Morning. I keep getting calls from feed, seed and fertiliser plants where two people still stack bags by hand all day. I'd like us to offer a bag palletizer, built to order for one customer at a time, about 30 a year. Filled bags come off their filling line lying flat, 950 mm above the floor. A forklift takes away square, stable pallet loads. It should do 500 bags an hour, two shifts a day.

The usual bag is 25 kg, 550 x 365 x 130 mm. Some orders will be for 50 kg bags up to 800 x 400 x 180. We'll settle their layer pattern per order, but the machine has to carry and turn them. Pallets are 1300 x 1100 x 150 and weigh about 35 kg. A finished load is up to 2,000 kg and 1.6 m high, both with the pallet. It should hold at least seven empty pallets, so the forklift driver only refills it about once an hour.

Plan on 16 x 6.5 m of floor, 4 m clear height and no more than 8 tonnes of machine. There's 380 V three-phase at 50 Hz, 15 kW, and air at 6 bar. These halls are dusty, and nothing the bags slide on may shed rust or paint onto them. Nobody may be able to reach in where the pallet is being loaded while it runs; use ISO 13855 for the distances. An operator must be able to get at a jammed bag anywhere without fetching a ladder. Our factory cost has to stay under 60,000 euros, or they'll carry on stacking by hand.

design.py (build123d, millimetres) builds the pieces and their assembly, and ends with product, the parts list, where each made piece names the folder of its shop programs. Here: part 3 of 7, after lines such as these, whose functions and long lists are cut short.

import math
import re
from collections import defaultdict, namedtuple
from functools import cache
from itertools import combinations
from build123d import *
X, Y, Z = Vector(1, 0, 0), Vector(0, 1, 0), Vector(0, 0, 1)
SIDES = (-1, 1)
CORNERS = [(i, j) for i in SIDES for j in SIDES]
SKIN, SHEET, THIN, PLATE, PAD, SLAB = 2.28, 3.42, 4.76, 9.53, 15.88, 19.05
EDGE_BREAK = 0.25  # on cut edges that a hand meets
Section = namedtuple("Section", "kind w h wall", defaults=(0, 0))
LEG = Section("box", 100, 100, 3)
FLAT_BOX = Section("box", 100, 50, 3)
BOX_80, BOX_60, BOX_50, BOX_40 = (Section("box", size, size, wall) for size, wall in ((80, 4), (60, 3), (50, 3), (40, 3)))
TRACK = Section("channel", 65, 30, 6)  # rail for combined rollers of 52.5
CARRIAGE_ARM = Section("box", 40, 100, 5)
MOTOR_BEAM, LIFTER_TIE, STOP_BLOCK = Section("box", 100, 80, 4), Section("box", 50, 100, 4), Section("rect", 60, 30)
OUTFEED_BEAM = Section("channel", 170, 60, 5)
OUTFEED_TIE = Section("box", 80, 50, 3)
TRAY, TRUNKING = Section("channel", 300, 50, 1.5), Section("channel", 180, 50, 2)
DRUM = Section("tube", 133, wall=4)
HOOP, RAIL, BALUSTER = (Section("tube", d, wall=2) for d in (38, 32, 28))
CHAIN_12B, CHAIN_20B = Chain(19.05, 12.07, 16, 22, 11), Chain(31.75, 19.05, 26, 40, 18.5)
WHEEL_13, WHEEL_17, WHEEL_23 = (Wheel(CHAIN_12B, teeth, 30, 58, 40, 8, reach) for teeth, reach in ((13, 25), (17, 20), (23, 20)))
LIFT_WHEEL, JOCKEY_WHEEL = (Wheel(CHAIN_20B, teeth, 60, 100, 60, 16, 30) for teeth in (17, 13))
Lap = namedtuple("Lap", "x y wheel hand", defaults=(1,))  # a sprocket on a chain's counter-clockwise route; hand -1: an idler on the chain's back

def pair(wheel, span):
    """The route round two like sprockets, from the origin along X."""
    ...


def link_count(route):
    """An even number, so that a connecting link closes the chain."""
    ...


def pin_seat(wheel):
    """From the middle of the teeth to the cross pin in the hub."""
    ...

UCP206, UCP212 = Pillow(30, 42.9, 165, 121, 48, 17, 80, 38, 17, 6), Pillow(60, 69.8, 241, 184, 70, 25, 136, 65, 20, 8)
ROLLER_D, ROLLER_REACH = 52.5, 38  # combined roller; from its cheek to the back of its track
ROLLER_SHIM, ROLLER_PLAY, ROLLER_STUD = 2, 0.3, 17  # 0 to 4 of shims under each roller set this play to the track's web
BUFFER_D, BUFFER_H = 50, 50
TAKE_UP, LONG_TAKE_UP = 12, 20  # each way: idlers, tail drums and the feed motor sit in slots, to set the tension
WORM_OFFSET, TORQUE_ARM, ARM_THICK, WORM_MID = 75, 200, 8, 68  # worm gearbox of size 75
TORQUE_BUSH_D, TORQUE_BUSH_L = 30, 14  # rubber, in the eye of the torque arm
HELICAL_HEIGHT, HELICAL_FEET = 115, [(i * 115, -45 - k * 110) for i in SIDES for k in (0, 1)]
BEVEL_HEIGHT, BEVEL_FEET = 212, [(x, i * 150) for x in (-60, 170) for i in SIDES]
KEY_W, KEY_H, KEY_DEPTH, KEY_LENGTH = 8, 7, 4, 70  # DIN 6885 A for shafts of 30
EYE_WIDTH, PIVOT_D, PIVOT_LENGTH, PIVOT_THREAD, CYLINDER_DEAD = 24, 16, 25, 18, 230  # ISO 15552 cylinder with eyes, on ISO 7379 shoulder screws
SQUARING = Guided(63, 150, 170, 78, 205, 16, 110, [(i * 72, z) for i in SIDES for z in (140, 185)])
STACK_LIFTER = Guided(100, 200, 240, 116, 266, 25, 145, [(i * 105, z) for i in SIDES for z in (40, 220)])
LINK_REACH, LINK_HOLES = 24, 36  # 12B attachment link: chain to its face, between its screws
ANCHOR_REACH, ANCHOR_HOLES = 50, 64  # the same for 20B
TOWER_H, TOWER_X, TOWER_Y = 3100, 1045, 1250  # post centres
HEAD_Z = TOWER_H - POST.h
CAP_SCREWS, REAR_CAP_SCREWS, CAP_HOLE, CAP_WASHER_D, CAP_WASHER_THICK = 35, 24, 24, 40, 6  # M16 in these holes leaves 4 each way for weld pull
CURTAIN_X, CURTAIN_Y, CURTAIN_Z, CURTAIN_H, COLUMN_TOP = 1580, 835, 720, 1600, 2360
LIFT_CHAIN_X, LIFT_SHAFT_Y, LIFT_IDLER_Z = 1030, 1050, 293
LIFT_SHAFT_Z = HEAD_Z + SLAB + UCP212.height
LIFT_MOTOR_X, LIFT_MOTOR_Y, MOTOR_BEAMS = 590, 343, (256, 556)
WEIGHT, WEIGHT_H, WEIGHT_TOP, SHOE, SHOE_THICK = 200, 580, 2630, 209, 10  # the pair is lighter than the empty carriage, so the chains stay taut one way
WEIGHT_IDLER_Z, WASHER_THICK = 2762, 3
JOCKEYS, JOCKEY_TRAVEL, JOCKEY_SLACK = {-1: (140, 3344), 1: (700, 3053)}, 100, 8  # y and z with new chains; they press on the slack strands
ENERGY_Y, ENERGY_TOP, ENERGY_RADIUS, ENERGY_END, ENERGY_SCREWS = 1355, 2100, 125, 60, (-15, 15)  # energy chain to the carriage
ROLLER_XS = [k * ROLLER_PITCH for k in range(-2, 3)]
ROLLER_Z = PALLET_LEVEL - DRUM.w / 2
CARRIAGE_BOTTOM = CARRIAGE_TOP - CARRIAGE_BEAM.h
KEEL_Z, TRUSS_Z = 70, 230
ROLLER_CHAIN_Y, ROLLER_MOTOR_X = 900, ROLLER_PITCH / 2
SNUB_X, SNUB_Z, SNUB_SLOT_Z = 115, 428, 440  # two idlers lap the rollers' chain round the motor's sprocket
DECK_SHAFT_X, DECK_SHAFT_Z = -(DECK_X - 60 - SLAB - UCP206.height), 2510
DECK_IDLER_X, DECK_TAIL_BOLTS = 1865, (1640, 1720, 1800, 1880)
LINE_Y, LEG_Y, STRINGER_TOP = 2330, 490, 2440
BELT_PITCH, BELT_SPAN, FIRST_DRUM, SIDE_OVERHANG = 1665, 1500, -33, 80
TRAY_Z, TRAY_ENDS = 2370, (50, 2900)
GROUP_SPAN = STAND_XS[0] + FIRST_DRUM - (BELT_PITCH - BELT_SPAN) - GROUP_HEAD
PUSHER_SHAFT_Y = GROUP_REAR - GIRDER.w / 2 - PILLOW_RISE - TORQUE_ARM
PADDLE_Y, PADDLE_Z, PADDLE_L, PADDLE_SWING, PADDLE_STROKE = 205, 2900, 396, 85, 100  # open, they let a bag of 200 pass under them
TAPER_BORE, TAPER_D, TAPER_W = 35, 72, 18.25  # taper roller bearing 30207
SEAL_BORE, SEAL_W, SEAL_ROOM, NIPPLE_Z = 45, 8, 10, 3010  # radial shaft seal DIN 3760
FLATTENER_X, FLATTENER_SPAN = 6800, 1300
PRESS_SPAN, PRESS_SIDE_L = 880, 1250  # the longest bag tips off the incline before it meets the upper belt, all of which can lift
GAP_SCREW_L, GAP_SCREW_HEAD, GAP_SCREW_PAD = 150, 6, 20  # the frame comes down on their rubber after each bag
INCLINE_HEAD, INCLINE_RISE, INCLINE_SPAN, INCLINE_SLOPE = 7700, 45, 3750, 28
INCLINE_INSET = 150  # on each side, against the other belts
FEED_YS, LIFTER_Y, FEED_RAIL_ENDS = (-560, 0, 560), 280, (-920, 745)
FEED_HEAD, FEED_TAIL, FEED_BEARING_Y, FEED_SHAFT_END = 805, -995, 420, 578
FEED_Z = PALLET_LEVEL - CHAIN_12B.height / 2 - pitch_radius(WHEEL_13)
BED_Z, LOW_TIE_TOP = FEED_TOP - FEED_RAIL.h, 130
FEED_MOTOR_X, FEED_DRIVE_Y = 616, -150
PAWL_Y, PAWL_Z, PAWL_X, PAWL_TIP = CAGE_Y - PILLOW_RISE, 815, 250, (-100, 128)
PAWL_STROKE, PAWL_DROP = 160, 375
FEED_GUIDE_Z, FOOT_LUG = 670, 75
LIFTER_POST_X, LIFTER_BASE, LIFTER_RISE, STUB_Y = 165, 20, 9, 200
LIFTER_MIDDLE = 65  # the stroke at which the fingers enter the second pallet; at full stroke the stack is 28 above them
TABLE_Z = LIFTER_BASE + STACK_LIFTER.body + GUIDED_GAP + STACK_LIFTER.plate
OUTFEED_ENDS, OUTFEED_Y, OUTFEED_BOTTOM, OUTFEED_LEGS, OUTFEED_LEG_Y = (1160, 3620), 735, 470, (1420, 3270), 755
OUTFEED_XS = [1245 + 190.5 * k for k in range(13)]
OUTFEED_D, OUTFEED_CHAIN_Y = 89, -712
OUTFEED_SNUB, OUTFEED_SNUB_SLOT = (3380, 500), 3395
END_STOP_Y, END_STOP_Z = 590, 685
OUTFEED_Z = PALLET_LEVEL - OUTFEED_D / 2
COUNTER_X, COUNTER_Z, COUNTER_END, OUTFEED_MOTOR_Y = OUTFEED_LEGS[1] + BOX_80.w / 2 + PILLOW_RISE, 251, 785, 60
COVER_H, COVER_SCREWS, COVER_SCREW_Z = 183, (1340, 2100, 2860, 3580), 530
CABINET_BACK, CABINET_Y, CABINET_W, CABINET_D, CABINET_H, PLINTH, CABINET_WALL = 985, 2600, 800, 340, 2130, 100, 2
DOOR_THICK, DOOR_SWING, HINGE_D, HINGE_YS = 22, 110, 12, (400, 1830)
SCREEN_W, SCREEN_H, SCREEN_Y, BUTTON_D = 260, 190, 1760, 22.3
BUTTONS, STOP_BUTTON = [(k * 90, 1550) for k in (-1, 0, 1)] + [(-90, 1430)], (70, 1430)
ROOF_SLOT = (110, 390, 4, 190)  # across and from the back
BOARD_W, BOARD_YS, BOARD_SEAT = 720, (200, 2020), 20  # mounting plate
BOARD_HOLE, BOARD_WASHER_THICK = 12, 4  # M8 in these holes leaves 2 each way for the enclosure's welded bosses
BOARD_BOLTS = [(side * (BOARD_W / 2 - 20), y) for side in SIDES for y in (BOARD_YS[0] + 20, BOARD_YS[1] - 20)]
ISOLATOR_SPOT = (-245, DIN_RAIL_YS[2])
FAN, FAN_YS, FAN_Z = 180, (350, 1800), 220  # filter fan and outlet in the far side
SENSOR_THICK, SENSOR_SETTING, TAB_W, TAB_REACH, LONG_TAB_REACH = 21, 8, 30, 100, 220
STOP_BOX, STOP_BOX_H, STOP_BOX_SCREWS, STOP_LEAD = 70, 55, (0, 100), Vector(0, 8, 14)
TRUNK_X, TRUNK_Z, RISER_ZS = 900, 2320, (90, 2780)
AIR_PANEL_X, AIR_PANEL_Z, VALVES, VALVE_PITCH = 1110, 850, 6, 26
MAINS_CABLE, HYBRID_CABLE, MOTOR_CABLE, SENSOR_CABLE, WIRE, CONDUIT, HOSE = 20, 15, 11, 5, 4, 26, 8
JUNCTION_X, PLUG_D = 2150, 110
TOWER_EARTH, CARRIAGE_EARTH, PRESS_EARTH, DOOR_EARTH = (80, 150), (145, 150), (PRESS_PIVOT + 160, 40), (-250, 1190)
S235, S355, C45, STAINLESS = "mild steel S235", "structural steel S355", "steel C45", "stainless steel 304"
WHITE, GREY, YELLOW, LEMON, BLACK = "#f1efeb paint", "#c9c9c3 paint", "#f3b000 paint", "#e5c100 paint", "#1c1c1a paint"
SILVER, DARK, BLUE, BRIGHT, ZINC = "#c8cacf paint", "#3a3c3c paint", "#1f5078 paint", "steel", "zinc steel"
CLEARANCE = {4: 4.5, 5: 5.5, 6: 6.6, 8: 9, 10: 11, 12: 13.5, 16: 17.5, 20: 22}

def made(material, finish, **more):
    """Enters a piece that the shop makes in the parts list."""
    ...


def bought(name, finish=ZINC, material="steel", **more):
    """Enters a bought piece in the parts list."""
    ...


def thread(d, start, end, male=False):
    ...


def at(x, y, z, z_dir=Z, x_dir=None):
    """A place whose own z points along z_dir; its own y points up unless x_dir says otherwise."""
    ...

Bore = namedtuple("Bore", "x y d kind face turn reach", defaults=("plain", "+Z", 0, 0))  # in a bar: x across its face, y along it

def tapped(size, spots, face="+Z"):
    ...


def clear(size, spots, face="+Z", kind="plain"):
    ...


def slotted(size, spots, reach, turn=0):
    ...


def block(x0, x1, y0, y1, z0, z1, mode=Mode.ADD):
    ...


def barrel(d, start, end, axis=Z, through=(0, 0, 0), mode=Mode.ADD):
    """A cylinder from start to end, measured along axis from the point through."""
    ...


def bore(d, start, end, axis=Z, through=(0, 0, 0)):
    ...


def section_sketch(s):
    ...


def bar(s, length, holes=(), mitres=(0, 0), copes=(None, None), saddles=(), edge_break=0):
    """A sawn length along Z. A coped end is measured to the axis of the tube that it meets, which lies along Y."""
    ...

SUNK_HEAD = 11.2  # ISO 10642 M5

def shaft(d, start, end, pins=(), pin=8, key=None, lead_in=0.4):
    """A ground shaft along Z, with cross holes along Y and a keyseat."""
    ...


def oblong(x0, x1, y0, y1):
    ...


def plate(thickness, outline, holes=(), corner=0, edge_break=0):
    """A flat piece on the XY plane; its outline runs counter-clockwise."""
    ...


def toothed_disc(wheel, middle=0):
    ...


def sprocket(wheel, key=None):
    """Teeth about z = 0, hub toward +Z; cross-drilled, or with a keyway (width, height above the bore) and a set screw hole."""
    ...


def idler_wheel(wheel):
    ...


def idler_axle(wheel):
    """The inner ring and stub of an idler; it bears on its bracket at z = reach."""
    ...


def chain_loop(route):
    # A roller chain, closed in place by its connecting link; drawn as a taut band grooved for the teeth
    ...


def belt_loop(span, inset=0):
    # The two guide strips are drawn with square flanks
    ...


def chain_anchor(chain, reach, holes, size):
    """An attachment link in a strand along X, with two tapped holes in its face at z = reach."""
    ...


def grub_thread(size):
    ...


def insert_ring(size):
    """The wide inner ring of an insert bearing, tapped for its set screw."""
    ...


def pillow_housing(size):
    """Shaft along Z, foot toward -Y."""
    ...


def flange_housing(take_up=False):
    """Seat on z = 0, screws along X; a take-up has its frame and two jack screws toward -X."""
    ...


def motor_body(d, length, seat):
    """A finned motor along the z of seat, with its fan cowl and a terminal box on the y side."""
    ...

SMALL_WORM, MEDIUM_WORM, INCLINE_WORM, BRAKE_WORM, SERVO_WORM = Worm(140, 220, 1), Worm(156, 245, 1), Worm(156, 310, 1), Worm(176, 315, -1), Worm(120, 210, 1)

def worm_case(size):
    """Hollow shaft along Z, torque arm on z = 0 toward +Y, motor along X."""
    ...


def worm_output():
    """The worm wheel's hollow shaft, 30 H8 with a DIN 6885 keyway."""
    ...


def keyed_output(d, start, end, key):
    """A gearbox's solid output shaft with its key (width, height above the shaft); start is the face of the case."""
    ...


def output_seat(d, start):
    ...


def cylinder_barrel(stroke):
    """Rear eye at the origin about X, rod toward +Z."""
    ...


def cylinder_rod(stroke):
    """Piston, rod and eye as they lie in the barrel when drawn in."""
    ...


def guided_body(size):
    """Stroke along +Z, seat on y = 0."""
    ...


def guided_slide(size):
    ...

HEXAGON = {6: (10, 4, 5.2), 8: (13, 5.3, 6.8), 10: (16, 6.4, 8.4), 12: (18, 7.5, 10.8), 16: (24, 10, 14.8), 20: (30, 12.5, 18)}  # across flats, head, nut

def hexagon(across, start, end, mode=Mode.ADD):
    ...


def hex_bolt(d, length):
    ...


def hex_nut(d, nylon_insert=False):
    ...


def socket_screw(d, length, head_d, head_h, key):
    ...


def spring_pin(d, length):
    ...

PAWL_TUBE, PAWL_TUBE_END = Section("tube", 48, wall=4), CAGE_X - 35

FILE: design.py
@made(S355, YELLOW)
def make_pallet_finger():
    x, y = PAWL_TIP
    return plate(PLATE, [(-36, -36), (36, -36), (36, 30), (x + 55, y), (x, y), (x, y - 20), (-45, y - 45)], [Bore(0, 0, PAWL_TUBE.w + 0.4)], 6)


@made(S235, DARK)
def make_finger_crank():  # cranked, to stay outside the feed guide over its whole swing
    x, y = PAWL_STROKE / 2, -PAWL_DROP
    outline = [(-38, 36), (-38, -22), (42, -110), (x - 20, -160), (x - 20, y - 22), (x + 24, y - 22), (x + 24, -130), (38, 36)]
    return plate(PAD, outline, [Bore(0, 0, PAWL_TUBE.w + 0.4), *tapped(12, [(x, y)])], 10, edge_break=EDGE_BREAK)


@made(S235, WHITE)
def make_cylinder_lug():
    return plate(PAD, oblong(-28, 28, -25, BED_Z - 8 - PAWL_Z + PAWL_DROP), tapped(12, [(0, 0)]), 4)


@made(S235, GREY)
def make_lifter_mount():
    return plate(PAD, oblong(-130, 130, 20, STACK_LIFTER.body - 20), tapped(10, STACK_LIFTER.bolts), 6, edge_break=EDGE_BREAK)


LIFTER_FACE = LEG.w / 2 - PAD
LIFTER_X = LIFTER_FACE - STACK_LIFTER.thick / 2
LIFTER_SPOTS = [(i * LIFTER_POST_X, j * LIFTER_Y) for i, j in CORNERS]


@made(S355, GREY)
def make_lifter_table():
    x, y = LIFTER_POST_X + 30, LIFTER_Y + 28
    half = [(x, -y), (x, y), (x - 65, y), (x - 65, 175), (65 - x, 175), (65 - x, y)]
    holes = clear(12, LIFTER_SPOTS) + tapped(12, [(LIFTER_X, side * STACK_LIFTER.ears) for side in SIDES])
    return plate(PAD, half + [(-u, -v) for u, v in half], holes, 10, edge_break=EDGE_BREAK)


@made(S235, GREY)
def make_lifter_post():
    return bar(Section("round", 30), BED_Z + LIFTER_RISE - TABLE_Z - PAD, tapped(12, [(0, 0)]))


MIDDLE_SWITCH_Z = TABLE_Z + LIFTER_MIDDLE - 10


@made(S235, WHITE)
def make_sensor_stem():
    return bar(Section("round", 30), BED_Z - MIDDLE_SWITCH_Z - TAB_REACH)


@made(C45, BRIGHT)
def make_feed_shaft():
    pins = [y + (-1 if y > 0 else 1) * pin_seat(WHEEL_13) for y in (*FEED_YS, FEED_DRIVE_Y)]
    return shaft(30, -FEED_SHAFT_END, FEED_SHAFT_END, pins)


# ---------------------------------------------------------------- outfeed

OUTFEED_L, OUTFEED_MID = OUTFEED_ENDS[1] - OUTFEED_ENDS[0], OUTFEED_BOTTOM + OUTFEED_BEAM.w / 2


def outfeed_beam(side):
    return bar(OUTFEED_BEAM, OUTFEED_L, clear(12, [(side * (OUTFEED_MID - OUTFEED_Z), x - OUTFEED_ENDS[0]) for x in OUTFEED_XS], "-Y"), edge_break=EDGE_BREAK)


@made(S235, LEMON)
def make_front_outfeed_beam():
    return outfeed_beam(-1)


@made(S235, LEMON)
def make_rear_outfeed_beam():
    return outfeed_beam(1)


@made(S235, LEMON)
def make_outfeed_end():
    return bar(Section("box", 30, 150, 3), 2 * OUTFEED_Y)


@made(S235, LEMON)
def make_pallet_stop():
    return plate(PAD, oblong(-35, 35, OUTFEED_BOTTOM + 30 - END_STOP_Z, 25), tapped(12, [(0, 0)]), 8, edge_break=EDGE_BREAK)


OUTFEED_TIE_X, OUTFEED_TIE_Z = OUTFEED_LEGS[1] + OUTFEED_TIE.w / 2, OUTFEED_BOTTOM - 30


@made(S235, GREY)
def make_outfeed_snub_bracket():
    x, y = OUTFEED_SNUB_SLOT - OUTFEED_TIE_X, OUTFEED_SNUB[1] - OUTFEED_TIE_Z
    return plate(PAD, [(0, -20), (x - 20, -20), (x + 45, y - 25), (x + 45, y + 28), (20, y + 28), (0, 20)], slotted(16, [(x, y)], LONG_TAKE_UP))


@made(S235, GREY)
def make_outfeed_leg():
    return bar(BOX_80, OUTFEED_BOTTOM - PLATE)


@made(S235, GREY)
def make_outfeed_tie():
    return bar(OUTFEED_TIE, 2 * OUTFEED_LEG_Y - BOX_80.w)


@made(C45, BRIGHT)
def make_countershaft():
    return shaft(30, -COUNTER_END, COUNTER_END, [OUTFEED_CHAIN_Y + pin_seat(WHEEL_13)], key=OUTFEED_MOTOR_Y + WORM_MID)


def outfeed_cover(end):
    """A side cover from the lower corner at the tower's end."""
    holes = clear(6, [(x - OUTFEED_ENDS[0], COVER_SCREW_Z - OUTFEED_BOTTOM) for x in COVER_SCREWS])
    return plate(SKIN, [(0, COVER_H), (0, 0), *end], holes, 20, EDGE_BREAK)


@made(S235, LEMON)
def make_front_outfeed_cover():
    return outfeed_cover([(2190, 0), (2200, -350), (2270, -385), (2360, -375), (2540, 20), (2540, COVER_H)])


@made(S235, LEMON)
def make_rear_outfeed_cover():
    return outfeed_cover([(OUTFEED_L, 0), (OUTFEED_L, COVER_H)])


CHAIN_HOOD = Section("angle", 100, 20, 3)  # ends 30 outside the lane between the pallet guides


@made(S235, LEMON)
def make_chain_hood():
    return bar(CHAIN_HOOD, OUTFEED_L)


# ---------------------------------------------------------------- bought: drives

BELT_DRIVE = "worm gearbox size 75, 20:1, with motor 380 V 0.37 kW IP55"
CONVEYOR_DRIVE = "worm gearbox size 75, 20:1, with motor 380 V 0.55 kW IP55"
INCLINE_DRIVE = "worm gearbox size 75, 20:1, with brake motor 380 V 1.1 kW IP55"
BRAKE_DRIVE = "worm gearbox size 75, 15:1, with brake motor 380 V 1.5 kW IP55 and encoder"
TURNER_DRIVE = "worm gearbox size 75, 30:1, with servo motor 380 V 1 kW IP65, brake and encoder"
HELICAL_DRIVE = "helical gearbox 33:1, foot mounted, with brake motor 380 V 0.55 kW IP55"
LIFT_DRIVE = "helical-bevel gearbox size 87, 65:1, with brake motor 380 V 5.5 kW IP55 and encoder"
HELICAL_SEAT, BEVEL_SEAT = at(0, 0, -190, -Z, Y), at(270, -25, 0, X, Y)
HELICAL_NOSE = 45  # from the case to the chain
SWITCHED = ", fitted with two magnetic end switches 24 V on one four-core lead"


@bought(BELT_DRIVE, DARK, "aluminium", grams=13500)
def make_belt_gearmotor():
    return worm_case(SMALL_WORM)


@bought(BELT_DRIVE, "blackened steel", grams=2500)
def make_belt_gearmotor_output():
    return worm_output()


@bought(CONVEYOR_DRIVE, DARK, "aluminium", grams=16000)
def make_conveyor_gearmotor():
    return worm_case(MEDIUM_WORM)


@bought(CONVEYOR_DRIVE, "blackened steel", grams=2500)
def make_conveyor_gearmotor_output():
    return worm_output()


@bought(INCLINE_DRIVE, DARK, "aluminium", grams=22000)
def make_incline_gearmotor():
    return worm_case(INCLINE_WORM)


@bought(INCLINE_DRIVE, "blackened steel", grams=2500)
def make_incline_gearmotor_output():
    return worm_output()


@bought(BRAKE_DRIVE, SILVER, "aluminium", grams=27000)
def make_brake_gearmotor():
    return worm_case(BRAKE_WORM)


@bought(BRAKE_DRIVE, "blackened steel", grams=2500)
def make_brake_gearmotor_output():
    return worm_output()


@bought(TURNER_DRIVE, SILVER, "aluminium", grams=15000)
def make_turner_gearmotor():
    return worm_case(SERVO_WORM)


@bought(TURNER_DRIVE, "blackened steel", grams=2500)
def make_turner_gearmotor_output():
    return worm_output()


@bought("rubber-metal bush 13 x 30 x 14 for a torque arm", "black rubber", "rubber", grams=30)
def make_torque_bush():  # the bolt clamps only its inner sleeve; sleeves and rubber are drawn as one piece
    with BuildPart() as piece:
        barrel(TORQUE_BUSH_D + 0.08, 0, TORQUE_BUSH_L)
        bore(13, 0, TORQUE_BUSH_L)
    return piece.part


def helical_case():
    """Output along +Z from z = 0, feet toward -Y."""
    with BuildPart() as piece:
        with BuildSketch():
            with Locations((0, -12)):
                RectangleRounded(180, 200, 45)
        extrude(amount=-190)
        block(-135, 135, -HELICAL_HEIGHT, 17 - HELICAL_HEIGHT, -180, -20)
        motor_body(MEDIUM_WORM.d, MEDIUM_WORM.length, HELICAL_SEAT)
        output_seat(30, 0)
        for x, z in HELICAL_FEET:
            bore(CLEARANCE[12], -HELICAL_HEIGHT, 0, Y, (x, 0, z))
    return piece.part


@bought(HELICAL_DRIVE, BLUE, "cast iron", grams=25000)
def make_feed_gearmotor():
    return helical_case()


@bought(HELICAL_DRIVE, BLACK, "cast iron", grams=25000)
def make_roller_gearmotor():
    return helical_case()


@bought(HELICAL_DRIVE, BRIGHT, grams=950)
def make_helical_gearmotor_output():
    return keyed_output(30, 0, 60, (KEY_W, 3))


@bought(LIFT_DRIVE, GREY, "cast iron", grams=150000)
def make_lift_gearmotor():
    """Output along +Z, feet toward -Y, motor along +X."""
    with BuildPart() as piece:
        with BuildSketch() as case:
            Polygon((-130, -190), (270, -190), (270, 105), (60, 126), (-130, 126), align=None)
            fillet(case.vertices(), 45)
        extrude(amount=120, both=True)
        block(-100, 220, -BEVEL_HEIGHT, 32 - BEVEL_HEIGHT, -178, 178)
        barrel(190, -128, 128)
        motor_body(260, 480, BEVEL_SEAT)
        output_seat(60, 128)
        for x, z in BEVEL_FEET:
            bore(CLEARANCE[16], -BEVEL_HEIGHT, -150, Y, (x, 0, z))
    return piece.part


@bought(LIFT_DRIVE, BRIGHT, grams=5200)
def make_lift_gearmotor_output():
    return keyed_output(60, 128, 275, (18, 4))


@bought("air cylinder ISO 15552 50 x 100 with eyes" + SWITCHED, "aluminium", "aluminium", grams=1700)
def make_paddle_cylinder():
    return cylinder_barrel(PADDLE_STROKE)


@bought("air cylinder ISO 15552 50 x 100 with eyes" + SWITCHED, "chrome", grams=800)
def make_paddle_cylinder_rod():
    return cylinder_rod(PADDLE_STROKE)


@bought("air cylinder ISO 15552 50 x 160 with eyes" + SWITCHED, "aluminium", "aluminium", grams=2000)
def make_finger_cylinder():
    return cylinder_barrel(PAWL_STROKE)


@bought("air cylinder ISO 15552 50 x 160 with eyes" + SWITCHED, "chrome", grams=800)
def make_finger_cylinder_rod():
    return cylinder_rod(PAWL_STROKE)


@bought("guided air cylinder 63 x 150" + SWITCHED, "aluminium", "aluminium", grams=5200)
def make_squaring_cylinder():
    return guided_body(SQUARING)


@bought("guided air cylinder 63 x 150" + SWITCHED, "chrome", grams=3000)
def make_squaring_cylinder_slide():
    return guided_slide(SQUARING)

@bought("guided air cylinder 100 x 200" + SWITCHED, "aluminium", "aluminium", grams=10000)
def make_lifter_cylinder():
    return guided_body(STACK_LIFTER)


@bought("guided air cylinder 100 x 200" + SWITCHED, "chrome", grams=6500)
def make_lifter_cylinder_slide():
    return guided_slide(STACK_LIFTER)


# ---------------------------------------------------------------- bought: bearings, rollers, chains and belts

@bought("pillow block bearing UCP206, set-screw locking", DARK, "cast iron", grams=1100)
def make_pillow_block():
    return pillow_housing(UCP206)


@bought("pillow block bearing UCP206, set-screw locking", BRIGHT, grams=200, threads=grub_thread(UCP206))
def make_pillow_block_ring():
    return insert_ring(UCP206)


@bought("pillow block bearing UCP212, set-screw locking", DARK, "cast iron", grams=4000)
def make_lift_pillow_block():
    return pillow_housing(UCP212)


@bought("pillow block bearing UCP212, set-screw locking", BRIGHT, grams=900, threads=grub_thread(UCP212))
def make_lift_pillow_block_ring():
    return insert_ring(UCP212)


@bought("two-bolt flange bearing 206, set-screw locking", DARK, "cast iron", grams=750)
def make_flange_bearing():
    return flange_housing()


@bought("two-bolt flange bearing 206, set-screw locking", BRIGHT, grams=200, threads=grub_thread(UCP206))
def make_flange_bearing_ring():
    return insert_ring(UCP206)


@bought("side-mounted take-up bearing 206 with jack screws, travel 40, set-screw locking", GREY, "cast iron", grams=1600)
def make_take_up():  # frame and sliding housing are drawn as one piece, at mid travel
    return flange_housing(take_up=True)


@bought("side-mounted take-up bearing 206 with jack screws, travel 40, set-screw locking", BRIGHT, grams=200, threads=grub_thread(UCP206))
def make_take_up_ring():
    return insert_ring(UCP206)


@bought("taper roller bearing 30207", BRIGHT, grams=120)
def make_taper_cup():
    with BuildPart() as piece:
        barrel(TAPER_D, 0, TAPER_W)
        Cone(27.03, 32.03, TAPER_W, align=(Align.CENTER, Align.CENTER, Align.MIN), mode=Mode.SUBTRACT)
    return piece.part


@bought("taper roller bearing 30207", BRIGHT, grams=210)
def make_taper_cone():
    with BuildPart() as piece:
        Cone(27, 32, TAPER_W, align=(Align.CENTER, Align.CENTER, Align.MIN))
        bore(TAPER_BORE, 0, TAPER_W)
    return piece.part


@bought("radial shaft seal DIN 3760 AS 45 x 72 x 8", "black rubber", "rubber NBR", grams=30)
def make_spindle_seal():  # its open side is on z = 0
    rim, lip = TAPER_D / 2, SEAL_BORE / 2
    with BuildPart() as piece:
        with BuildSketch(Plane.XZ):
            Polygon((rim, 0), (rim, SEAL_W), (lip + 1, SEAL_W), (lip - 0.3, 2), (lip + 3, 1), (lip + 3, SEAL_W - 2), (rim - 2, SEAL_W - 2), (rim - 2, 0), align=None)
        revolve(axis=Axis.Z)
    return piece.part


@bought("grease nipple DIN 71412 A M6", threads=[thread(6, (0, 0, 0), (0, 0, -6), male=True)])
def make_grease_nipple():
    with BuildPart() as piece:
        barrel(6, -6, 0)
        hexagon(7, 0, 3)
        barrel(4.5, 3, 7)
        barrel(6.5, 7, 10)
        bore(2, -6, 10)
    return piece.part


@bought("self-locking slotted shaft nut M35 x 1.5", threads=[thread(35, (0, 0, 0), (0, 0, 10))])
def make_lock_nut():
    with BuildPart() as piece:
        barrel(52, 0, 10)
        bore(TAPER_BORE, 0, 10)
        with PolarLocations(26, 4):
            Box(4, 5, 20, mode=Mode.SUBTRACT)
    return piece.part


@bought("combined track roller bearing 52.5, its axial roller adjustable by 1.5, stud M16", BRIGHT, grams=380, threads=[thread(16, (0, 0, 0), (0, 0, -ROLLER_STUD), male=True)])
def make_track_roller():
    # Stud and rollers are drawn as one piece that slides in its track
    with BuildPart() as piece:
        barrel(16, -ROLLER_STUD, 0)
        hexagon(27, 0, 8)
        barrel(ROLLER_D, 8, 26)
        barrel(22, 26, ROLLER_REACH - ROLLER_SHIM - TRACK.wall - ROLLER_PLAY)
    return piece.part


DRIVEN_ROLLER, IDLE_ROLLER = "pallet conveyor roller 89 x 3 on ball bearings, sprocket 12B 13 teeth", "pallet conveyor roller 89 x 3 on ball bearings, plain"
AXLE_THREADS = [thread(12, (0, 0, side * OUTFEED_Y), (0, 0, side * (OUTFEED_Y - 26))) for side in SIDES]


def conveyor_roller(driven):
    end = OUTFEED_Y - 10
    start = OUTFEED_CHAIN_Y + CHAIN_12B.width if driven else -end
    with BuildPart() as piece:
        barrel(OUTFEED_D, start, end)
        if driven:
            barrel(WHEEL_13.hub, -end, start)
            toothed_disc(WHEEL_13, OUTFEED_CHAIN_Y)
        bore(OUTFEED_D - 6, start + 30, end - 30)
        bore(20.06, -OUTFEED_Y, OUTFEED_Y)
    return piece.part


def roller_axle():
    with BuildPart() as piece:
        barrel(20, -OUTFEED_Y, OUTFEED_Y)
        for side in SIDES:
            barrel(28, side * (OUTFEED_Y - 9.9), side * OUTFEED_Y)
            bore(12, side * (OUTFEED_Y - 26), side * OUTFEED_Y)
    return piece.part


@bought(DRIVEN_ROLLER, grams=10500)
def make_outfeed_roller():
    return conveyor_roller(driven=True)


@bought(DRIVEN_ROLLER, grams=3600, threads=AXLE_THREADS)
def make_outfeed_roller_axle():
    return roller_axle()


@bought(IDLE_ROLLER, grams=10000)
def make_transfer_roller():
    return conveyor_roller(driven=False)


@bought(IDLE_ROLLER, grams=3600, threads=AXLE_THREADS)
def make_transfer_roller_axle():
    return roller_axle()


@bought("sprocket 12B-1, 13 hardened teeth, bore 30, cross-drilled", "blackened steel")
def make_small_sprocket():
    return sprocket(WHEEL_13)


@bought("sprocket 12B-1, 13 hardened teeth, bore 30 with keyway", "blackened steel",
        threads=[thread(8, (0, WHEEL_13.hub / 2, pin_seat(WHEEL_13)), (0, WHEEL_13.bore / 2 + 4.5, pin_seat(WHEEL_13)))])
def make_small_keyed_sprocket():
    return sprocket(WHEEL_13, (KEY_W, 3.3))


@bought("sprocket 12B-1, 17 hardened teeth, bore 30, cross-drilled", "blackened steel")
def make_medium_sprocket():
    return sprocket(WHEEL_17)


@bought("sprocket 12B-1, 17 hardened teeth, bore 30 with keyway", "blackened steel",
        threads=[thread(8, (0, WHEEL_17.hub / 2, pin_seat(WHEEL_17)), (0, WHEEL_17.bore / 2 + 4.5, pin_seat(WHEEL_17)))])
def make_medium_keyed_sprocket():
    return sprocket(WHEEL_17, (KEY_W, 3.3))


@bought("sprocket 20B-1, 17 hardened teeth, bore 60, cross-drilled", "blackened steel")
def make_lift_sprocket():
    return sprocket(LIFT_WHEEL)


@bought("sprocket 20B-1, 17 hardened teeth, bore 60 with keyway", "blackened steel",
        threads=[thread(8, (0, LIFT_WHEEL.hub / 2, pin_seat(LIFT_WHEEL)), (0, LIFT_WHEEL.bore / 2 + 4.5, pin_seat(LIFT_WHEEL)))])
def make_lift_keyed_sprocket():
    return sprocket(LIFT_WHEEL, (18, 4.4))


@bought("idler sprocket 12B-1, 13 teeth, on a sealed ball bearing and stub axle", "blackened steel", grams=450)
def make_feed_idler():
    return idler_wheel(WHEEL_13)


@bought("idler sprocket 12B-1, 13 teeth, on a sealed ball bearing and stub axle", grams=250,
        threads=[thread(16, (0, 0, WHEEL_13.reach), (0, 0, WHEEL_13.reach - 28))])
def make_feed_idler_axle():
    return idler_axle(WHEEL_13)


@bought("idler sprocket 12B-1, 17 teeth, on a sealed ball bearing and stub axle", "blackened steel", grams=750)
def make_chain_idler():
    return idler_wheel(WHEEL_17)


@bought("idler sprocket 12B-1, 17 teeth, on a sealed ball bearing and stub axle", grams=250,
        threads=[thread(16, (0, 0, WHEEL_17.reach), (0, 0, WHEEL_17.reach - 28))])
def make_chain_idler_axle():
    return idler_axle(WHEEL_17)


@bought("idler sprocket 12B-1, 23 teeth, on a sealed ball bearing and stub axle", "blackened steel", grams=1350)
def make_weight_idler():
    return idler_wheel(WHEEL_23)


@bought("idler sprocket 12B-1, 23 teeth, on a sealed ball bearing and stub axle", grams=250,
        threads=[thread(16, (0, 0, WHEEL_23.reach), (0, 0, WHEEL_23.reach - 28))])
def make_weight_idler_axle():
    return idler_axle(WHEEL_23)


@bought("idler sprocket 20B-1, 17 teeth, on a sealed ball bearing and stub axle", "blackened steel", grams=3400)
def make_lift_idler():
    return idler_wheel(LIFT_WHEEL)


@bought("idler sprocket 20B-1, 17 teeth, on a sealed ball bearing and stub axle", grams=250,
        threads=[thread(16, (0, 0, LIFT_WHEEL.reach), (0, 0, LIFT_WHEEL.reach - 28))])
def make_lift_idler_axle():
    return idler_axle(LIFT_WHEEL)


@bought("idler sprocket 20B-1, 13 teeth, on a sealed ball bearing and stub axle", "blackened steel", grams=2000)
def make_jockey():
    return idler_wheel(JOCKEY_WHEEL)


@bought("idler sprocket 20B-1, 13 teeth, on a sealed ball bearing and stub axle", grams=250,
        threads=[thread(16, (0, 0, JOCKEY_WHEEL.reach), (0, 0, JOCKEY_WHEEL.reach - 28))])
def make_jockey_axle():
    return idler_axle(JOCKEY_WHEEL)


LIFT_MOTOR_Z = HEAD_Z + MOTOR_BEAM.h + SLAB + BEVEL_HEIGHT
ROLLER_MOTOR_Z = KEEL_Z + BOX_60.h + PAD + HELICAL_HEIGHT
FEED_MOTOR_Z = LOW_TIE_TOP + PAD + HELICAL_HEIGHT
LIFT_PINION = Lap(LIFT_MOTOR_Y, LIFT_MOTOR_Z, LIFT_WHEEL)
CHAINS = {
    "lift": pair(LIFT_WHEEL, LIFT_SHAFT_Z - LIFT_IDLER_Z),
    "front drive": [Lap(-LIFT_SHAFT_Y, LIFT_SHAFT_Z, LIFT_WHEEL), LIFT_PINION, Lap(*JOCKEYS[-1], JOCKEY_WHEEL, -1)],
    "rear drive": [LIFT_PINION, Lap(*JOCKEYS[1], JOCKEY_WHEEL, -1), Lap(LIFT_SHAFT_Y, LIFT_SHAFT_Z, LIFT_WHEEL)],
    "rollers": [Lap(ROLLER_XS[0], ROLLER_Z, WHEEL_17), Lap(ROLLER_MOTOR_X - SNUB_X, SNUB_Z, WHEEL_13, -1), Lap(ROLLER_MOTOR_X, ROLLER_MOTOR_Z, WHEEL_17),
                Lap(ROLLER_MOTOR_X + SNUB_X, SNUB_Z, WHEEL_13, -1), Lap(ROLLER_XS[-1], ROLLER_Z, WHEEL_17)],
    "plates": pair(WHEEL_17, DECK_IDLER_X - DECK_SHAFT_X),
    "pusher": pair(WHEEL_17, PUSHER_SHAFT_Y - MOTOR_BEAMS[0]),
    "feed": pair(WHEEL_13, FEED_HEAD - FEED_TAIL),
    "feed drive": pair(WHEEL_13, math.hypot(FEED_HEAD - FEED_MOTOR_X, FEED_Z - FEED_MOTOR_Z)),
    "outfeed": [Lap(OUTFEED_XS[0], OUTFEED_Z, WHEEL_13), Lap(*OUTFEED_SNUB, WHEEL_13, -1), Lap(COUNTER_X, COUNTER_Z, WHEEL_13), Lap(OUTFEED_XS[-1], OUTFEED_Z, WHEEL_13)],
}


def chain_name(use):
    route = CHAINS[use]
    return f"roller chain ISO 606 {'20B' if route[0].wheel.chain is CHAIN_20B else '12B'}-1, {link_count(route)} links with connecting link, for the {use}"


@bought(chain_name("lift") + ", plated", BRIGHT)
def make_front_lift_chain():
    return chain_loop(CHAINS["lift"])


@bought(chain_name("lift"), "blackened steel")
def make_rear_lift_chain():
    return chain_loop(CHAINS["lift"])


@bought(chain_name("front drive"), "blackened steel")
def make_front_drive_chain():
    return chain_loop(CHAINS["front drive"])


@bought(chain_name("rear drive"), "blackened steel")
def make_rear_drive_chain():
    return chain_loop(CHAINS["rear drive"])


@bought(chain_name("rollers"), "blackened steel")
def make_roller_chain():
    return chain_loop(CHAINS["rollers"])


@bought(chain_name("plates"), "blackened steel")
def make_plate_chain():
    return chain_loop(CHAINS["plates"])


@bought(chain_name("pusher"), "blackened steel")
def make_pusher_chain():
    return chain_loop(CHAINS["pusher"])


@bought(chain_name("feed"), "blackened steel")
def make_feed_chain():
    return chain_loop(CHAINS["feed"])


@bought(chain_name("feed drive"), "blackened steel")
def make_feed_drive_chain():
    return chain_loop(CHAINS["feed drive"])


@bought(chain_name("outfeed"), "blackened steel")
def make_outfeed_chain():
    return chain_loop(CHAINS["outfeed"])


CHAIN_BOLT_H, CHAIN_BOLT_PIN, CHAIN_TONGUE, CHAIN_PIN_D = 40, 30, 15.6, 5.72  # the tongue is as wide as an inner link of ISO 606 12B
WEIGHT_ARM_TOP = CARRIAGE_BOTTOM + CARRIAGE_ARM.h
WEIGHT_LINKS = round((2 * (WEIGHT_IDLER_Z - CHAIN_BOLT_PIN) - WEIGHT_ARM_TOP - WEIGHT_TOP) / CHAIN_12B.pitch + WHEEL_23.teeth / 2)


@bought(f"roller chain ISO 606 12B-1, {WEIGHT_LINKS} links with a connecting link at each end, for a counterweight", "blackened steel")
def make_weight_chain():  # only its link on the weight is drawn here; the rest, which changes shape, is among the cables
    chain = CHAIN_12B
    with BuildPart() as piece:
        with BuildSketch(Plane.XZ), Locations((0, chain.pitch / 2)):
            SlotCenterToCenter(chain.pitch, chain.height, 90)
        extrude(amount=CHAIN_TONGUE / 2 + 2, both=True)
        Box(2 * chain.height, CHAIN_TONGUE + 0.2, 4 * chain.pitch, mode=Mode.SUBTRACT)
        for z in (0, chain.pitch):
            barrel(CHAIN_PIN_D, -chain.width / 2, chain.width / 2, Y, (0, 0, z))
    return piece.part


@bought("attachment link 12B-1 with tapped block",
        threads=[thread(8, (side * LINK_HOLES / 2, 0, LINK_REACH), (side * LINK_HOLES / 2, 0, 11.2)) for side in SIDES])
def make_chain_link():
    return chain_anchor(CHAIN_12B, LINK_REACH, LINK_HOLES, 8)


@bought("attachment link 20B-1 with tapped block",
        threads=[thread(12, (side * ANCHOR_HOLES / 2, 0, ANCHOR_REACH), (side * ANCHOR_HOLES / 2, 0, 20.2)) for side in SIDES])
def make_lift_chain_link():
    return chain_anchor(CHAIN_20B, ANCHOR_REACH, ANCHOR_HOLES, 12)


def chain_bolt(length):
    with BuildPart() as piece:
        block(-12, 12, -15, 15, 0, CHAIN_BOLT_H / 2)
        block(-10, 10, -CHAIN_TONGUE / 2, CHAIN_TONGUE / 2, 0, CHAIN_BOLT_H)
        barrel(16, -length, 0)
        bore(CHAIN_PIN_D + 0.08, -15, 15, Y, (0, 0, CHAIN_BOLT_PIN))
    return piece.part


@bought("chain anchor bolt 12B-1, M16 x 35", threads=[thread(16, (0, 0, 0), (0, 0, -35), male=True)])
def make_short_chain_bolt():
    return chain_bolt(35)


@bought("chain anchor bolt 12B-1, M16 x 130", threads=[thread(16, (0, 0, 0), (0, 0, -130), male=True)])
def make_long_chain_bolt():
    return chain_bolt(130)


@bought(f"conveyor belt 900 x 3 with two guide strips K10, closed by a hinged lacing, {2 * BELT_SPAN + math.pi * DRUM.w:.0f} long", "black rubber", "rubber")
def make_belt():
    return belt_loop(BELT_SPAN)


@bought(f"conveyor belt 900 x 3 with two guide strips K10, closed by a hinged lacing, {2 * GROUP_SPAN + math.pi * DRUM.w:.0f} long", "black rubber", "rubber")
def make_group_belt():
    return belt_loop(GROUP_SPAN)


@bought(f"conveyor belt 900 x 3 with two guide strips K10, closed by a hinged lacing, {2 * FLATTENER_SPAN + math.pi * DRUM.w:.0f} long", "black rubber", "rubber")
def make_flattener_belt():
    return belt_loop(FLATTENER_SPAN)


@bought(f"conveyor belt 900 x 3 with two guide strips K10, closed by a hinged lacing, {2 * PRESS_SPAN + math.pi * DRUM.w:.0f} long", "black rubber", "rubber")
def make_press_belt():
    return belt_loop(PRESS_SPAN)


@bought(f"rough-top conveyor belt 600 x 3 with two guide strips K10, closed by a hinged lacing, {2 * INCLINE_SPAN + math.pi * DRUM.w:.0f} long", "black rubber", "rubber")
def make_incline_belt():
    return belt_loop(INCLINE_SPAN, INCLINE_INSET)


# ---------------------------------------------------------------- bought: fasteners and small parts

@bought("ISO4017 M8x25")
def make_bolt_m8x25():
    return hex_bolt(8, 25)


@bought("ISO4017 M10x25")
def make_bolt_m10x25():
    return hex_bolt(10, 25)


@bought("ISO4017 M12x25")
def make_bolt_m12x25():
    return hex_bolt(12, 25)


@bought("ISO4017 M12x30")
def make_bolt_m12x30():
    return hex_bolt(12, 30)


@bought("ISO4017 M12x35")
def make_bolt_m12x35():
    return hex_bolt(12, 35)


@bought("ISO4017 M12x40")
def make_bolt_m12x40():
    return hex_bolt(12, 40)


@bought("ISO4017 M12x60")
def make_bolt_m12x60():
    return hex_bolt(12, 60)


@bought("ISO4017 M16x30")
def make_bolt_m16x30():
    return hex_bolt(16, 30)


@bought("ISO4017 M16x40")
def make_bolt_m16x40():
    return hex_bolt(16, 40)


@bought("ISO4017 M16x45")
def make_bolt_m16x45():
    return hex_bolt(16, 45)


@bought("ISO4017 M16x50")
def make_bolt_m16x50():
    return hex_bolt(16, 50)


@bought("ISO4032 M6")
def make_nut_m6():
    return hex_nut(6)


@bought("ISO4032 M12")
def make_nut_m12():
    return hex_nut(12)


@bought("ISO7040 M12")
def make_nylon_insert_nut_m12():
    return hex_nut(12, nylon_insert=True)


@bought("ISO7040 M16")
def make_nylon_insert_nut_m16():
    return hex_nut(16, nylon_insert=True)


@bought("ISO4032 M16")
def make_nut_m16():
    return hex_nut(16)


@bought("ISO4762 M4x10")
def make_cap_screw_m4x10():
    return socket_screw(4, 10, 7, 4, 3)


@bought("ISO4762 M5x8")
def make_cap_screw_m5x8():
    return socket_screw(5, 8, 8.5, 5, 4)


@bought("ISO4762 M6x10")
def make_cap_screw_m6x10():
    return socket_screw(6, 10, 10, 6, 5)


@bought("ISO4762 M6x16")
def make_cap_screw_m6x16():
    return socket_screw(6, 16, 10, 6, 5)


@bought("ISO4762 M6x30")
def make_cap_screw_m6x30():
    return socket_screw(6, 30, 10, 6, 5)


@bought("ISO4762 M10x16")
def make_cap_screw_m10x16():
    return socket_screw(10, 16, 16, 10, 8)


@bought("ISO4762 M10x70")
def make_cap_screw_m10x70():
    return socket_screw(10, 70, 16, 10, 8)


@bought("ISO4762 M12x20")
def make_cap_screw_m12x20():
    return socket_screw(12, 20, 18, 12, 10)


@bought("ISO10642 M5x12")
def make_sunk_screw():
    with BuildPart() as piece:
        Cone(2.5, SUNK_HEAD / 2, SUNK_HEAD / 2 - 2.5, align=(Align.CENTER, Align.CENTER, Align.MAX))
        barrel(5, -12, -1)
        hexagon(3, -2, 0, Mode.SUBTRACT)
    return piece.part


def set_screw(d, length):
    with BuildPart() as piece:
        barrel(d, -length, 0)
        hexagon(d / 2, -d / 2, 0, Mode.SUBTRACT)
    return piece.part


@bought("ISO4026 M6x6")
def make_set_screw_m6x6():
    return set_screw(6, 6)


@bought("ISO4026 M8x12")
def make_set_screw_m8x12():
    return set_screw(8, 12)


@bought("shoulder screw ISO 7379 16 x 25, M12", "blackened steel", threads=[thread(12, (0, 0, 0), (0, 0, -PIVOT_THREAD), male=True)])
def make_shoulder_screw():
    """The shoulder seats on z = 0."""
    with BuildPart() as piece:
        barrel(12, -PIVOT_THREAD, 0)
        barrel(PIVOT_D - 0.04, 0, PIVOT_LENGTH)
        barrel(24, PIVOT_LENGTH, PIVOT_LENGTH + 11)
        hexagon(8, PIVOT_LENGTH + 5, PIVOT_LENGTH + 11, Mode.SUBTRACT)
    return piece.part


@bought("spring pin ISO 8752 8 x 55", "blackened steel")
def make_cross_pin():
    return spring_pin(8, 55)


@bought("spring pin ISO 8752 16 x 95", "blackened steel")
def make_lift_cross_pin():
    return spring_pin(16, 95)


@bought("parallel key DIN 6885 A 8 x 7 x 70", BRIGHT)
def make_key():
    with BuildPart() as piece:
        with BuildSketch():
            SlotOverall(KEY_LENGTH, KEY_W)
        extrude(amount=KEY_H)
    return piece.part


@bought("rubber buffer 50 x 50, stud M12", "black rubber", "rubber", threads=[thread(12, (0, 0, 0), (0, 0, -16), male=True)])
def make_buffer():
    with BuildPart() as piece:
        barrel(BUFFER_D, 0, BUFFER_H)
        barrel(12, -16, 0)
    return piece.part


@bought("adjustable rubber buffer 50 x 20, steel screw M16 x 150 with hexagon", "black rubber", "rubber", grams=330, threads=[thread(16, (0, 0, 0), (0, 0, -GAP_SCREW_L), male=True)])
def make_gap_buffer():
    with BuildPart() as piece:
        barrel(16, -GAP_SCREW_L, 0)
        hexagon(HEXAGON[16][0], 0, GAP_SCREW_HEAD)
        barrel(BUFFER_D, GAP_SCREW_HEAD, GAP_SCREW_HEAD + GAP_SCREW_PAD)
    return piece.part


def foot_dish():
    Cone(40, 25, 12, align=(Align.CENTER, Align.CENTER, Align.MIN))


def foot_spindle(height):
    hexagon(24, 12, 22)
    barrel(16, 22, height)


BOLT_DOWN_FOOT = "bolt-down levelling foot 80, M16 x 110, whose spindle turns in a base with a lug for a floor anchor"


@bought(BOLT_DOWN_FOOT)
def make_levelling_foot_base():
    with BuildPart() as piece:
        foot_dish()
        with BuildSketch():
            SlotCenterPoint((-FOOT_LUG / 2, 0), (-FOOT_LUG, 0), 40)
        extrude(amount=6)
        bore(CLEARANCE[12], 0, 6, Z, (-FOOT_LUG, 0, 0))
        bore(18.1, 4, 8.1)
        bore(14.1, 8, 12)
    return piece.part


@bought(BOLT_DOWN_FOOT, threads=[thread(16, (0, 0, 22), (0, 0, 110), male=True)])
def make_levelling_foot():
    with BuildPart() as piece:
        barrel(18, 4, 8)
        barrel(14, 8, 12)
        foot_spindle(110)
    return piece.part


@bought("levelling foot 80, M16 x 220", threads=[thread(16, (0, 0, 22), (0, 0, 220), male=True)])
def make_tall_levelling_foot():
    with BuildPart() as piece:
        foot_dish()
        foot_spindle(220)
    return piece.part


def tube_plug(s, interference=0.08):
    section = section_sketch(s).face()
    ribs = section.inner_wires()[0].offset_2d(interference / 2)
    with BuildPart() as piece:
        extrude(Face(section.outer_wire()), 4, Z)
        extrude(Face(ribs), 15, -Z)
    return piece.part


@bought("ribbed plug for tube 40 x 40 x 3", "black plastic", "LDPE")
def make_fence_foot_plug():
    return tube_plug(BOX_40)


@bought("ribbed plug for tube 50 x 50 x 3", "white plastic", "LDPE")
def make_gantry_plug():
    return tube_plug(BOX_50)


@bought("ribbed plug for tube 100 x 50 x 3", "black plastic", "LDPE")
def make_magazine_beam_plug():
    return tube_plug(FLAT_BOX)


@bought("ribbed plug for tube 38 x 2", "#f3b000 plastic", "LDPE")
def make_handrail_plug():
    return tube_plug(HOOP)


@bought("ribbed plug for tube 32 x 2", "#f3b000 plastic", "LDPE")
def make_handrail_post_plug():
    return tube_plug(RAIL)


def large_washer(hole, d, thickness=WASHER_THICK):
    with BuildPart() as piece:
        barrel(d, 0, thickness)
        bore(hole, 0, thickness)
    return piece.part


@bought("large washer ISO 7093, 13 x 37 x 3")
def make_washer_m12():
    return large_washer(13, 37)


@bought("large washer ISO 7093, 17 x 50 x 3")
def make_washer_m16():
    return large_washer(17, 50)


@bought("thick washer DIN 7349, 8.4 x 21 x 4")
def make_thick_washer_m8():
    return large_washer(8.4, 21, BOARD_WASHER_THICK)


@bought("thick washer DIN 7349, 17 x 40 x 6")
def make_thick_washer_m16():
    return large_washer(17, CAP_WASHER_D, CAP_WASHER_THICK)


@bought("steel shim washers 17 x 30, a pack of 0.2, 0.5 and 1 thick, picked at assembly", BRIGHT)
def make_roller_shim():
    # The pack is drawn as one ring of its mean thickness
    return large_washer(17, 30, ROLLER_SHIM)


# ---------------------------------------------------------------- cable ways, sensors and air

@made(S235, WHITE)
def make_cable_tray():
    return bar(TRAY, TRAY_ENDS[1] - TRAY_ENDS[0])


@made(S235, WHITE)
def make_cable_riser():
    return bar(TRUNKING, RISER_ZS[1] - RISER_ZS[0])


@made(S235, WHITE)
def make_trunking():
    return bar(TRUNKING, 740)


def tab(reach, screws=(0,)):
    return plate(PLATE, oblong(-15, reach, -TAB_W / 2, TAB_W / 2), tapped(6, [(x, 0) for x in screws]))


@made(S235, WHITE)
def make_sensor_tab():
    return tab(TAB_REACH)


@made(S235, WHITE)
def make_long_sensor_tab():
    return tab(LONG_TAB_REACH)


@made(S235, WHITE)
def make_stop_box_tab():
    return tab(STOP_BOX_SCREWS[1] + 15, STOP_BOX_SCREWS)


@made(S235, WHITE)
def make_earth_tab():
    return tab(15)


@made(S235, WHITE)
def make_energy_chain_arm():
    return plate(PLATE, oblong(TOWER_Y + BOX_80.w / 2 - ENERGY_Y, 25, -ENERGY_END / 2, ENERGY_END / 2), tapped(6, [(x, 0) for x in ENERGY_SCREWS]))


def energy_chain_bracket():
    with BuildPart() as piece:
        block(-22, 22, -ENERGY_END / 2, ENERGY_END / 2, 0, SENSOR_THICK)
        bore(HYBRID_CABLE + 1, -ENERGY_END / 2, ENERGY_END / 2, Y, (0, 0, SENSOR_THICK / 2))
        for x in ENERGY_SCREWS:
            bore(CLEARANCE[6], 0, SENSOR_THICK, Z, (x, 0, 0))
    return piece.part


@bought("energy chain 21 x 37, radius 125, 2200 long, with its fixed end bracket and strain relief", "black plastic", "PA6")
def make_energy_chain():  # only its bracket is drawn here; the links, which hang in a loop, are among the cables
    return energy_chain_bracket()


@bought("moving end bracket with strain relief for energy chain 21 x 37", "black plastic", "PA6", grams=40)
def make_energy_chain_end():
    return energy_chain_bracket()


def sensor_case(width, front, screws=(0,), setting=0):
    """With a setting, it moves so far each way across its screw."""
    block(-20, front, -width / 2, width / 2, 0, SENSOR_THICK)
    with BuildSketch() as holes, Locations(*[(x, 0) for x in screws]):
        if setting:
            SlotCenterToCenter(2 * setting, CLEARANCE[6], 90)
        else:
            Circle(CLEARANCE[6] / 2)
    extrude(holes.sketch, SENSOR_THICK, mode=Mode.SUBTRACT)


@bought("photoelectric sensor with background suppression, 2 m, 24 V 30 mA PNP", "black plastic", "ABS", grams=60)
def make_photocell():  # looks along +X
    with BuildPart() as piece:
        sensor_case(50, 28, setting=SENSOR_SETTING)
        for side in SIDES:
            barrel(15, 20, 30, X, (0, side * 11, SENSOR_THICK / 2))
    return piece.part


@bought("inductive proximity sensor, 20 mm, 24 V 15 mA PNP", "black plastic", "ABS", grams=35)
def make_proximity_switch():  # senses along +X
    with BuildPart() as piece:
        sensor_case(30, 11, setting=SENSOR_SETTING)
        barrel(18, 8, 12, X, (0, 0, SENSOR_THICK / 2))
    return piece.part


@bought("safety light curtain 1600, type 4, resolution 14, sender or receiver, 24 V 0.2 A", "aluminium", "aluminium", grams=1700)
def make_light_curtain():  # looks along +Z
    with BuildPart() as piece:
        sensor_case(28, CURTAIN_H + 20, (0, CURTAIN_H))
        block(25, CURTAIN_H - 25, -8, 8, SENSOR_THICK - 2, SENSOR_THICK, Mode.SUBTRACT)
    return piece.part


@bought("junction box 80 x 80 x 55, IP65, with terminals and conduit glands", "black plastic", "ABS", grams=260)
def make_junction_box():
    with BuildPart() as piece:
        block(-20, 60, -40, 40, 0, 55)
        fillet(piece.edges().filter_by(Axis.Z), 4)
        bore(CLEARANCE[6], 0, SENSOR_THICK)
        bore(12, SENSOR_THICK, 55)
    return piece.part


@bought("surface box 70 x 70 x 55 for one 22 mm button, IP65, with cable gland", "#e5c100 plastic", "ABS", grams=130)
def make_stop_box():
    middle, half = STOP_BOX_SCREWS[1] / 2, STOP_BOX / 2
    room = half - CABINET_WALL
    with BuildPart() as piece:
        sensor_case(TAB_W, 2 * middle + 15, STOP_BOX_SCREWS)
        block(middle - half, middle + half, -half, half, 0, STOP_BOX_H)
        block(middle - room, middle + room, -room, room, CABINET_WALL, STOP_BOX_H - CABINET_WALL, Mode.SUBTRACT)
        bore(BUTTON_D, CABINET_WALL, STOP_BOX_H, Z, (middle, 0, 0))
        bore(SENSOR_CABLE + 0.5, -20, middle, X, STOP_LEAD)
    return piece.part


@bought("mains plug IEC 60309, 400 V 63 A, five poles", "#c0281e plastic", "PA6", grams=900)
def make_mains_plug():
    with BuildPart() as piece:
        barrel(50, 0, 40)
        barrel(80, 40, 160)
        barrel(PLUG_D, 150, 175)
        barrel(70, 175, 240)
        bore(62, 180, 240)
    return piece.part


VALVE_SCREWS, FILTER_SCREWS = [(side * 92, 0) for side in SIDES], [(side * 75, 0) for side in SIDES]
FILTER_Y, FILTER_SOCKET = 330, Vector(72, 20, 50)


@made(S235, WHITE)
def make_air_panel():
    return plate(PLATE, oblong(-110, 110, -60, FILTER_Y + 40), tapped(6, [TOWER_EARTH, *VALVE_SCREWS] + [(x, y + FILTER_Y) for x, y in FILTER_SCREWS]), 8, edge_break=EDGE_BREAK)


@bought("valve island, five 5/2 solenoid valves and one 5/3 with closed centre, G1/4, with exhaust throttles, 24 V 2 W each", "aluminium", "aluminium", grams=2400)
def make_valve_island():
    with BuildPart() as piece:
        block(-102, 102, -40, 40, 0, SENSOR_THICK)
        with Locations((0, 0, SENSOR_THICK)), GridLocations(VALVE_PITCH, 0, VALVES, 1):
            Box(VALVE_PITCH - 2, 120, 40, align=(Align.CENTER, Align.CENTER, Align.MIN))
        for x, y in VALVE_SCREWS:
            bore(CLEARANCE[6], 0, SENSOR_THICK, Z, (x, y, 0))
    return piece.part


@bought("air service unit G1/2, 10 bar: plug nipple, lockable shut-off valve, filter, regulator, gauge, pressure switch and dump valve 24 V", "grey plastic", "aluminium", grams=1500)
def make_air_service_unit():
    with BuildPart() as piece:
        block(-85, 85, -20, 20, 0, SENSOR_THICK)
        block(-62, 62, -30, 30, 0, 70)
        barrel(48, -140, 70, Y, (-31, 0, 38))
        barrel(36, 0, 85, Y, (31, 0, 38))
        barrel(42, 70, 88, Z, (-31, 0, 0))
        barrel(13, 70, 100, Z, (45, 0, 0))
        bore(8, 70, 100, Z, (45, 0, 0))
        barrel(12, -12, 0, X, FILTER_SOCKET)
        for x, y in FILTER_SCREWS:
            bore(CLEARANCE[6], 0, SENSOR_THICK, Z, (x, y, 0))
    return piece.part


# ---------------------------------------------------------------- cabinet: back on z = 0, Y up, door toward +Z

ENCLOSURE = "floor-standing steel enclosure 800 x 2030 x 365, IP54, with plinth, lift-off hinges and lock"
HINGE = (8 - CABINET_W / 2, 0, CABINET_D + 1 + DOOR_THICK)
DOOR_FACE, BOARD_FACE = HINGE[2], BOARD_SEAT + THIN
DOOR_BOSS = DOOR_FACE - 14


@bought(ENCLOSURE, "#8d8870 paint", grams=70000, threads=[thread(8, (x, y, BOARD_SEAT), (x, y, CABINET_WALL)) for x, y in BOARD_BOLTS])
def make_enclosure():
    half, wall = CABINET_W / 2, CABINET_WALL
    with BuildPart() as piece:
        block(-half, half, 0, CABINET_H, 0, CABINET_D)
        block(wall - half, half - wall, 0, PLINTH, wall, CABINET_D - wall, Mode.SUBTRACT)
        block(wall - half, half - wall, PLINTH + wall, CABINET_H - wall, wall, CABINET_D - wall, Mode.SUBTRACT)
        block(25 - half, half - 25, PLINTH + 30, CABINET_H - 60, wall, CABINET_D, Mode.SUBTRACT)
        block(*ROOF_SLOT[:2], CABINET_H - wall, CABINET_H, *ROOF_SLOT[2:], Mode.SUBTRACT)
        for x, y in BOARD_BOLTS:
            barrel(20, wall, BOARD_SEAT, Z, (x, y, 0))
            bore(8, wall, BOARD_SEAT, Z, (x, y, 0))
        for y in FAN_YS:
            block(-half, wall - half, y - FAN / 2, y + FAN / 2, FAN_Z - FAN / 2, FAN_Z + FAN / 2, Mode.SUBTRACT)
        for y in HINGE_YS:
            barrel(HINGE_D / 2, y - 40, y + 10, Y, HINGE)
            barrel(HINGE_D, y - 40, y - 20, Y, HINGE)
            block(HINGE[0] - 3, HINGE[0] + 3, y - 40, y - 20, CABINET_D, DOOR_FACE)
    return piece.part

@bought(ENCLOSURE, "#9c9a90 paint", grams=26000, threads=[thread(6, (*DOOR_EARTH, DOOR_BOSS), (*DOOR_EARTH, DOOR_FACE - CABINET_WALL))])
def make_enclosure_door():  # its foamed-on gasket and its lock rods are left out
    left, right, wall = HINGE[0], CABINET_W / 2 - 8, CABINET_WALL
    low, high, back = PLINTH + 10, CABINET_H - 45, DOOR_FACE - DOOR_THICK
    with BuildPart() as piece:
        block(left, right, low, high, back, DOOR_FACE)
        block(left + wall, right - wall, low + wall, high - wall, back, DOOR_FACE - wall, Mode.SUBTRACT)
        barrel(14, DOOR_BOSS, DOOR_FACE, Z, (*DOOR_EARTH, 0))
        bore(6, DOOR_BOSS, DOOR_FACE - wall, Z, (*DOOR_EARTH, 0))
        block(right - 60, right - 30, 1020, 1180, DOOR_FACE, DOOR_FACE + 14)
        for y in HINGE_YS:
            barrel(HINGE_D, y - 20, y + 20, Y, HINGE)
            block(left - 10, left + 14, y - 75, y - 19.95, back, DOOR_FACE + 10, Mode.SUBTRACT)
            bore(HINGE_D / 2 + 0.1, y - 20, y + 20, Y, HINGE)
        block(10 - SCREEN_W / 2, SCREEN_W / 2 - 10, SCREEN_Y - SCREEN_H / 2 + 10, SCREEN_Y + SCREEN_H / 2 - 10, back, DOOR_FACE, Mode.SUBTRACT)
        for x, y in (*BUTTONS, STOP_BUTTON, ISOLATOR_SPOT):
            bore(BUTTON_D, back, DOOR_FACE, Z, (x, y, 0))
    return piece.part


LINE_MOTORS = ["transfer belt", "turner belt", "buffer belt", "flattener belt", "incline belt", "press belt", "turner"]
TOWER_MOTORS = ["grouping belt", "plates", "lift rollers", "pallet feed", "outfeed", "pusher"]
MOTORS = [*LINE_MOTORS, *TOWER_MOTORS, "lift"]
BRAKED = ["incline belt", "turner", "plates", "lift rollers", "pallet feed", "pusher", "lift"]
LINE_LOOM = ["turner belt", "buffer belt", "flattener belt", "turner stop", "flattener stop", "bag at turner", "bag at buffer", "bag at flattener", "incline belt", "incline stop",
             "incline earth", "press belt", "press earth", "turner", "front clamp", "rear clamp", "flattener stand earth", "turner stand earth", "bag at transfer", "row complete",
             "pusher home", "pusher", "grouping earth"]
TOWER_POWER = ["lift rollers", "pallet feed", "plates", "grouping belt", "transfer belt", "outfeed", "lift"]  # these lie on top of the thin cables
TOWER_SIGNALS = ["plates shut", "plates open", "magazine low", "magazine stop", "magazine earth", "lifter middle", "stack lifter", "front fingers", "rear fingers", "lift down",
                 "lift up", "left curtain", "left guide", "right guide", "right curtain", "pallet slow", "pallet in place", "stack top", "front curtain", "rear curtain",
                 "exit stop", "muting", "outfeed occupied", "outfeed earth", "valves", "air", "tower earth", "pusher out", "front chain", "rear chain"]


def lanes(loom, edge, gap=0.3):
    """The cables of a loom side by side: name, diameter, middle, and its row in the cable entry."""
    for k, name in enumerate(loom):
        d = HYBRID_CABLE if name in BRAKED else MOTOR_CABLE if name in MOTORS else SENSOR_CABLE
        edge += d + gap
        yield name, d, edge - d / 2, k % 2


TRUNK_EDGE = TRUNK_X - TRUNKING.w / 2
ROOF_HOLES = {"mains": (MAINS_CABLE, CABINET_BACK - 172, CABINET_Y - ROOF_SLOT[0] - 20),
              **{name: (d, CABINET_BACK - 165 + 18 * row, y) for name, d, y, row in lanes(LINE_LOOM, LINE_Y - 60)},
              **{name: (d, x, LINE_Y - 113 + 8 * row) for name, d, x, row in lanes(TOWER_SIGNALS, TRUNK_EDGE + TRUNKING.wall)},
              **{name: (d, x, LINE_Y - 85) for name, d, x, _ in lanes(TOWER_POWER, TRUNK_EDGE, 8)}}


@bought("split cable entry plate with strain relief, IP54, one grommet for each cable", "black rubber", "EPDM rubber", grams=600)
def make_cable_entry():
    x0, x1, z0, z1 = ROOF_SLOT
    under = CABINET_H - CABINET_WALL
    with BuildPart() as piece:
        block(x0 - 8, x1 + 8, CABINET_H, CABINET_H + 6, 0, z1 + 8)
        block(x0, x1, under, CABINET_H, z0, z1)
        block(x0 - 0.6, x1 + 0.6, under - 3, under, z0 - 0.6, z1 + 0.6)
        for d, x, y in ROOF_HOLES.values():
            bore(d, under - 3, CABINET_H + 6, Y, (CABINET_Y - y, 0, CABINET_BACK - x))
    return piece.part
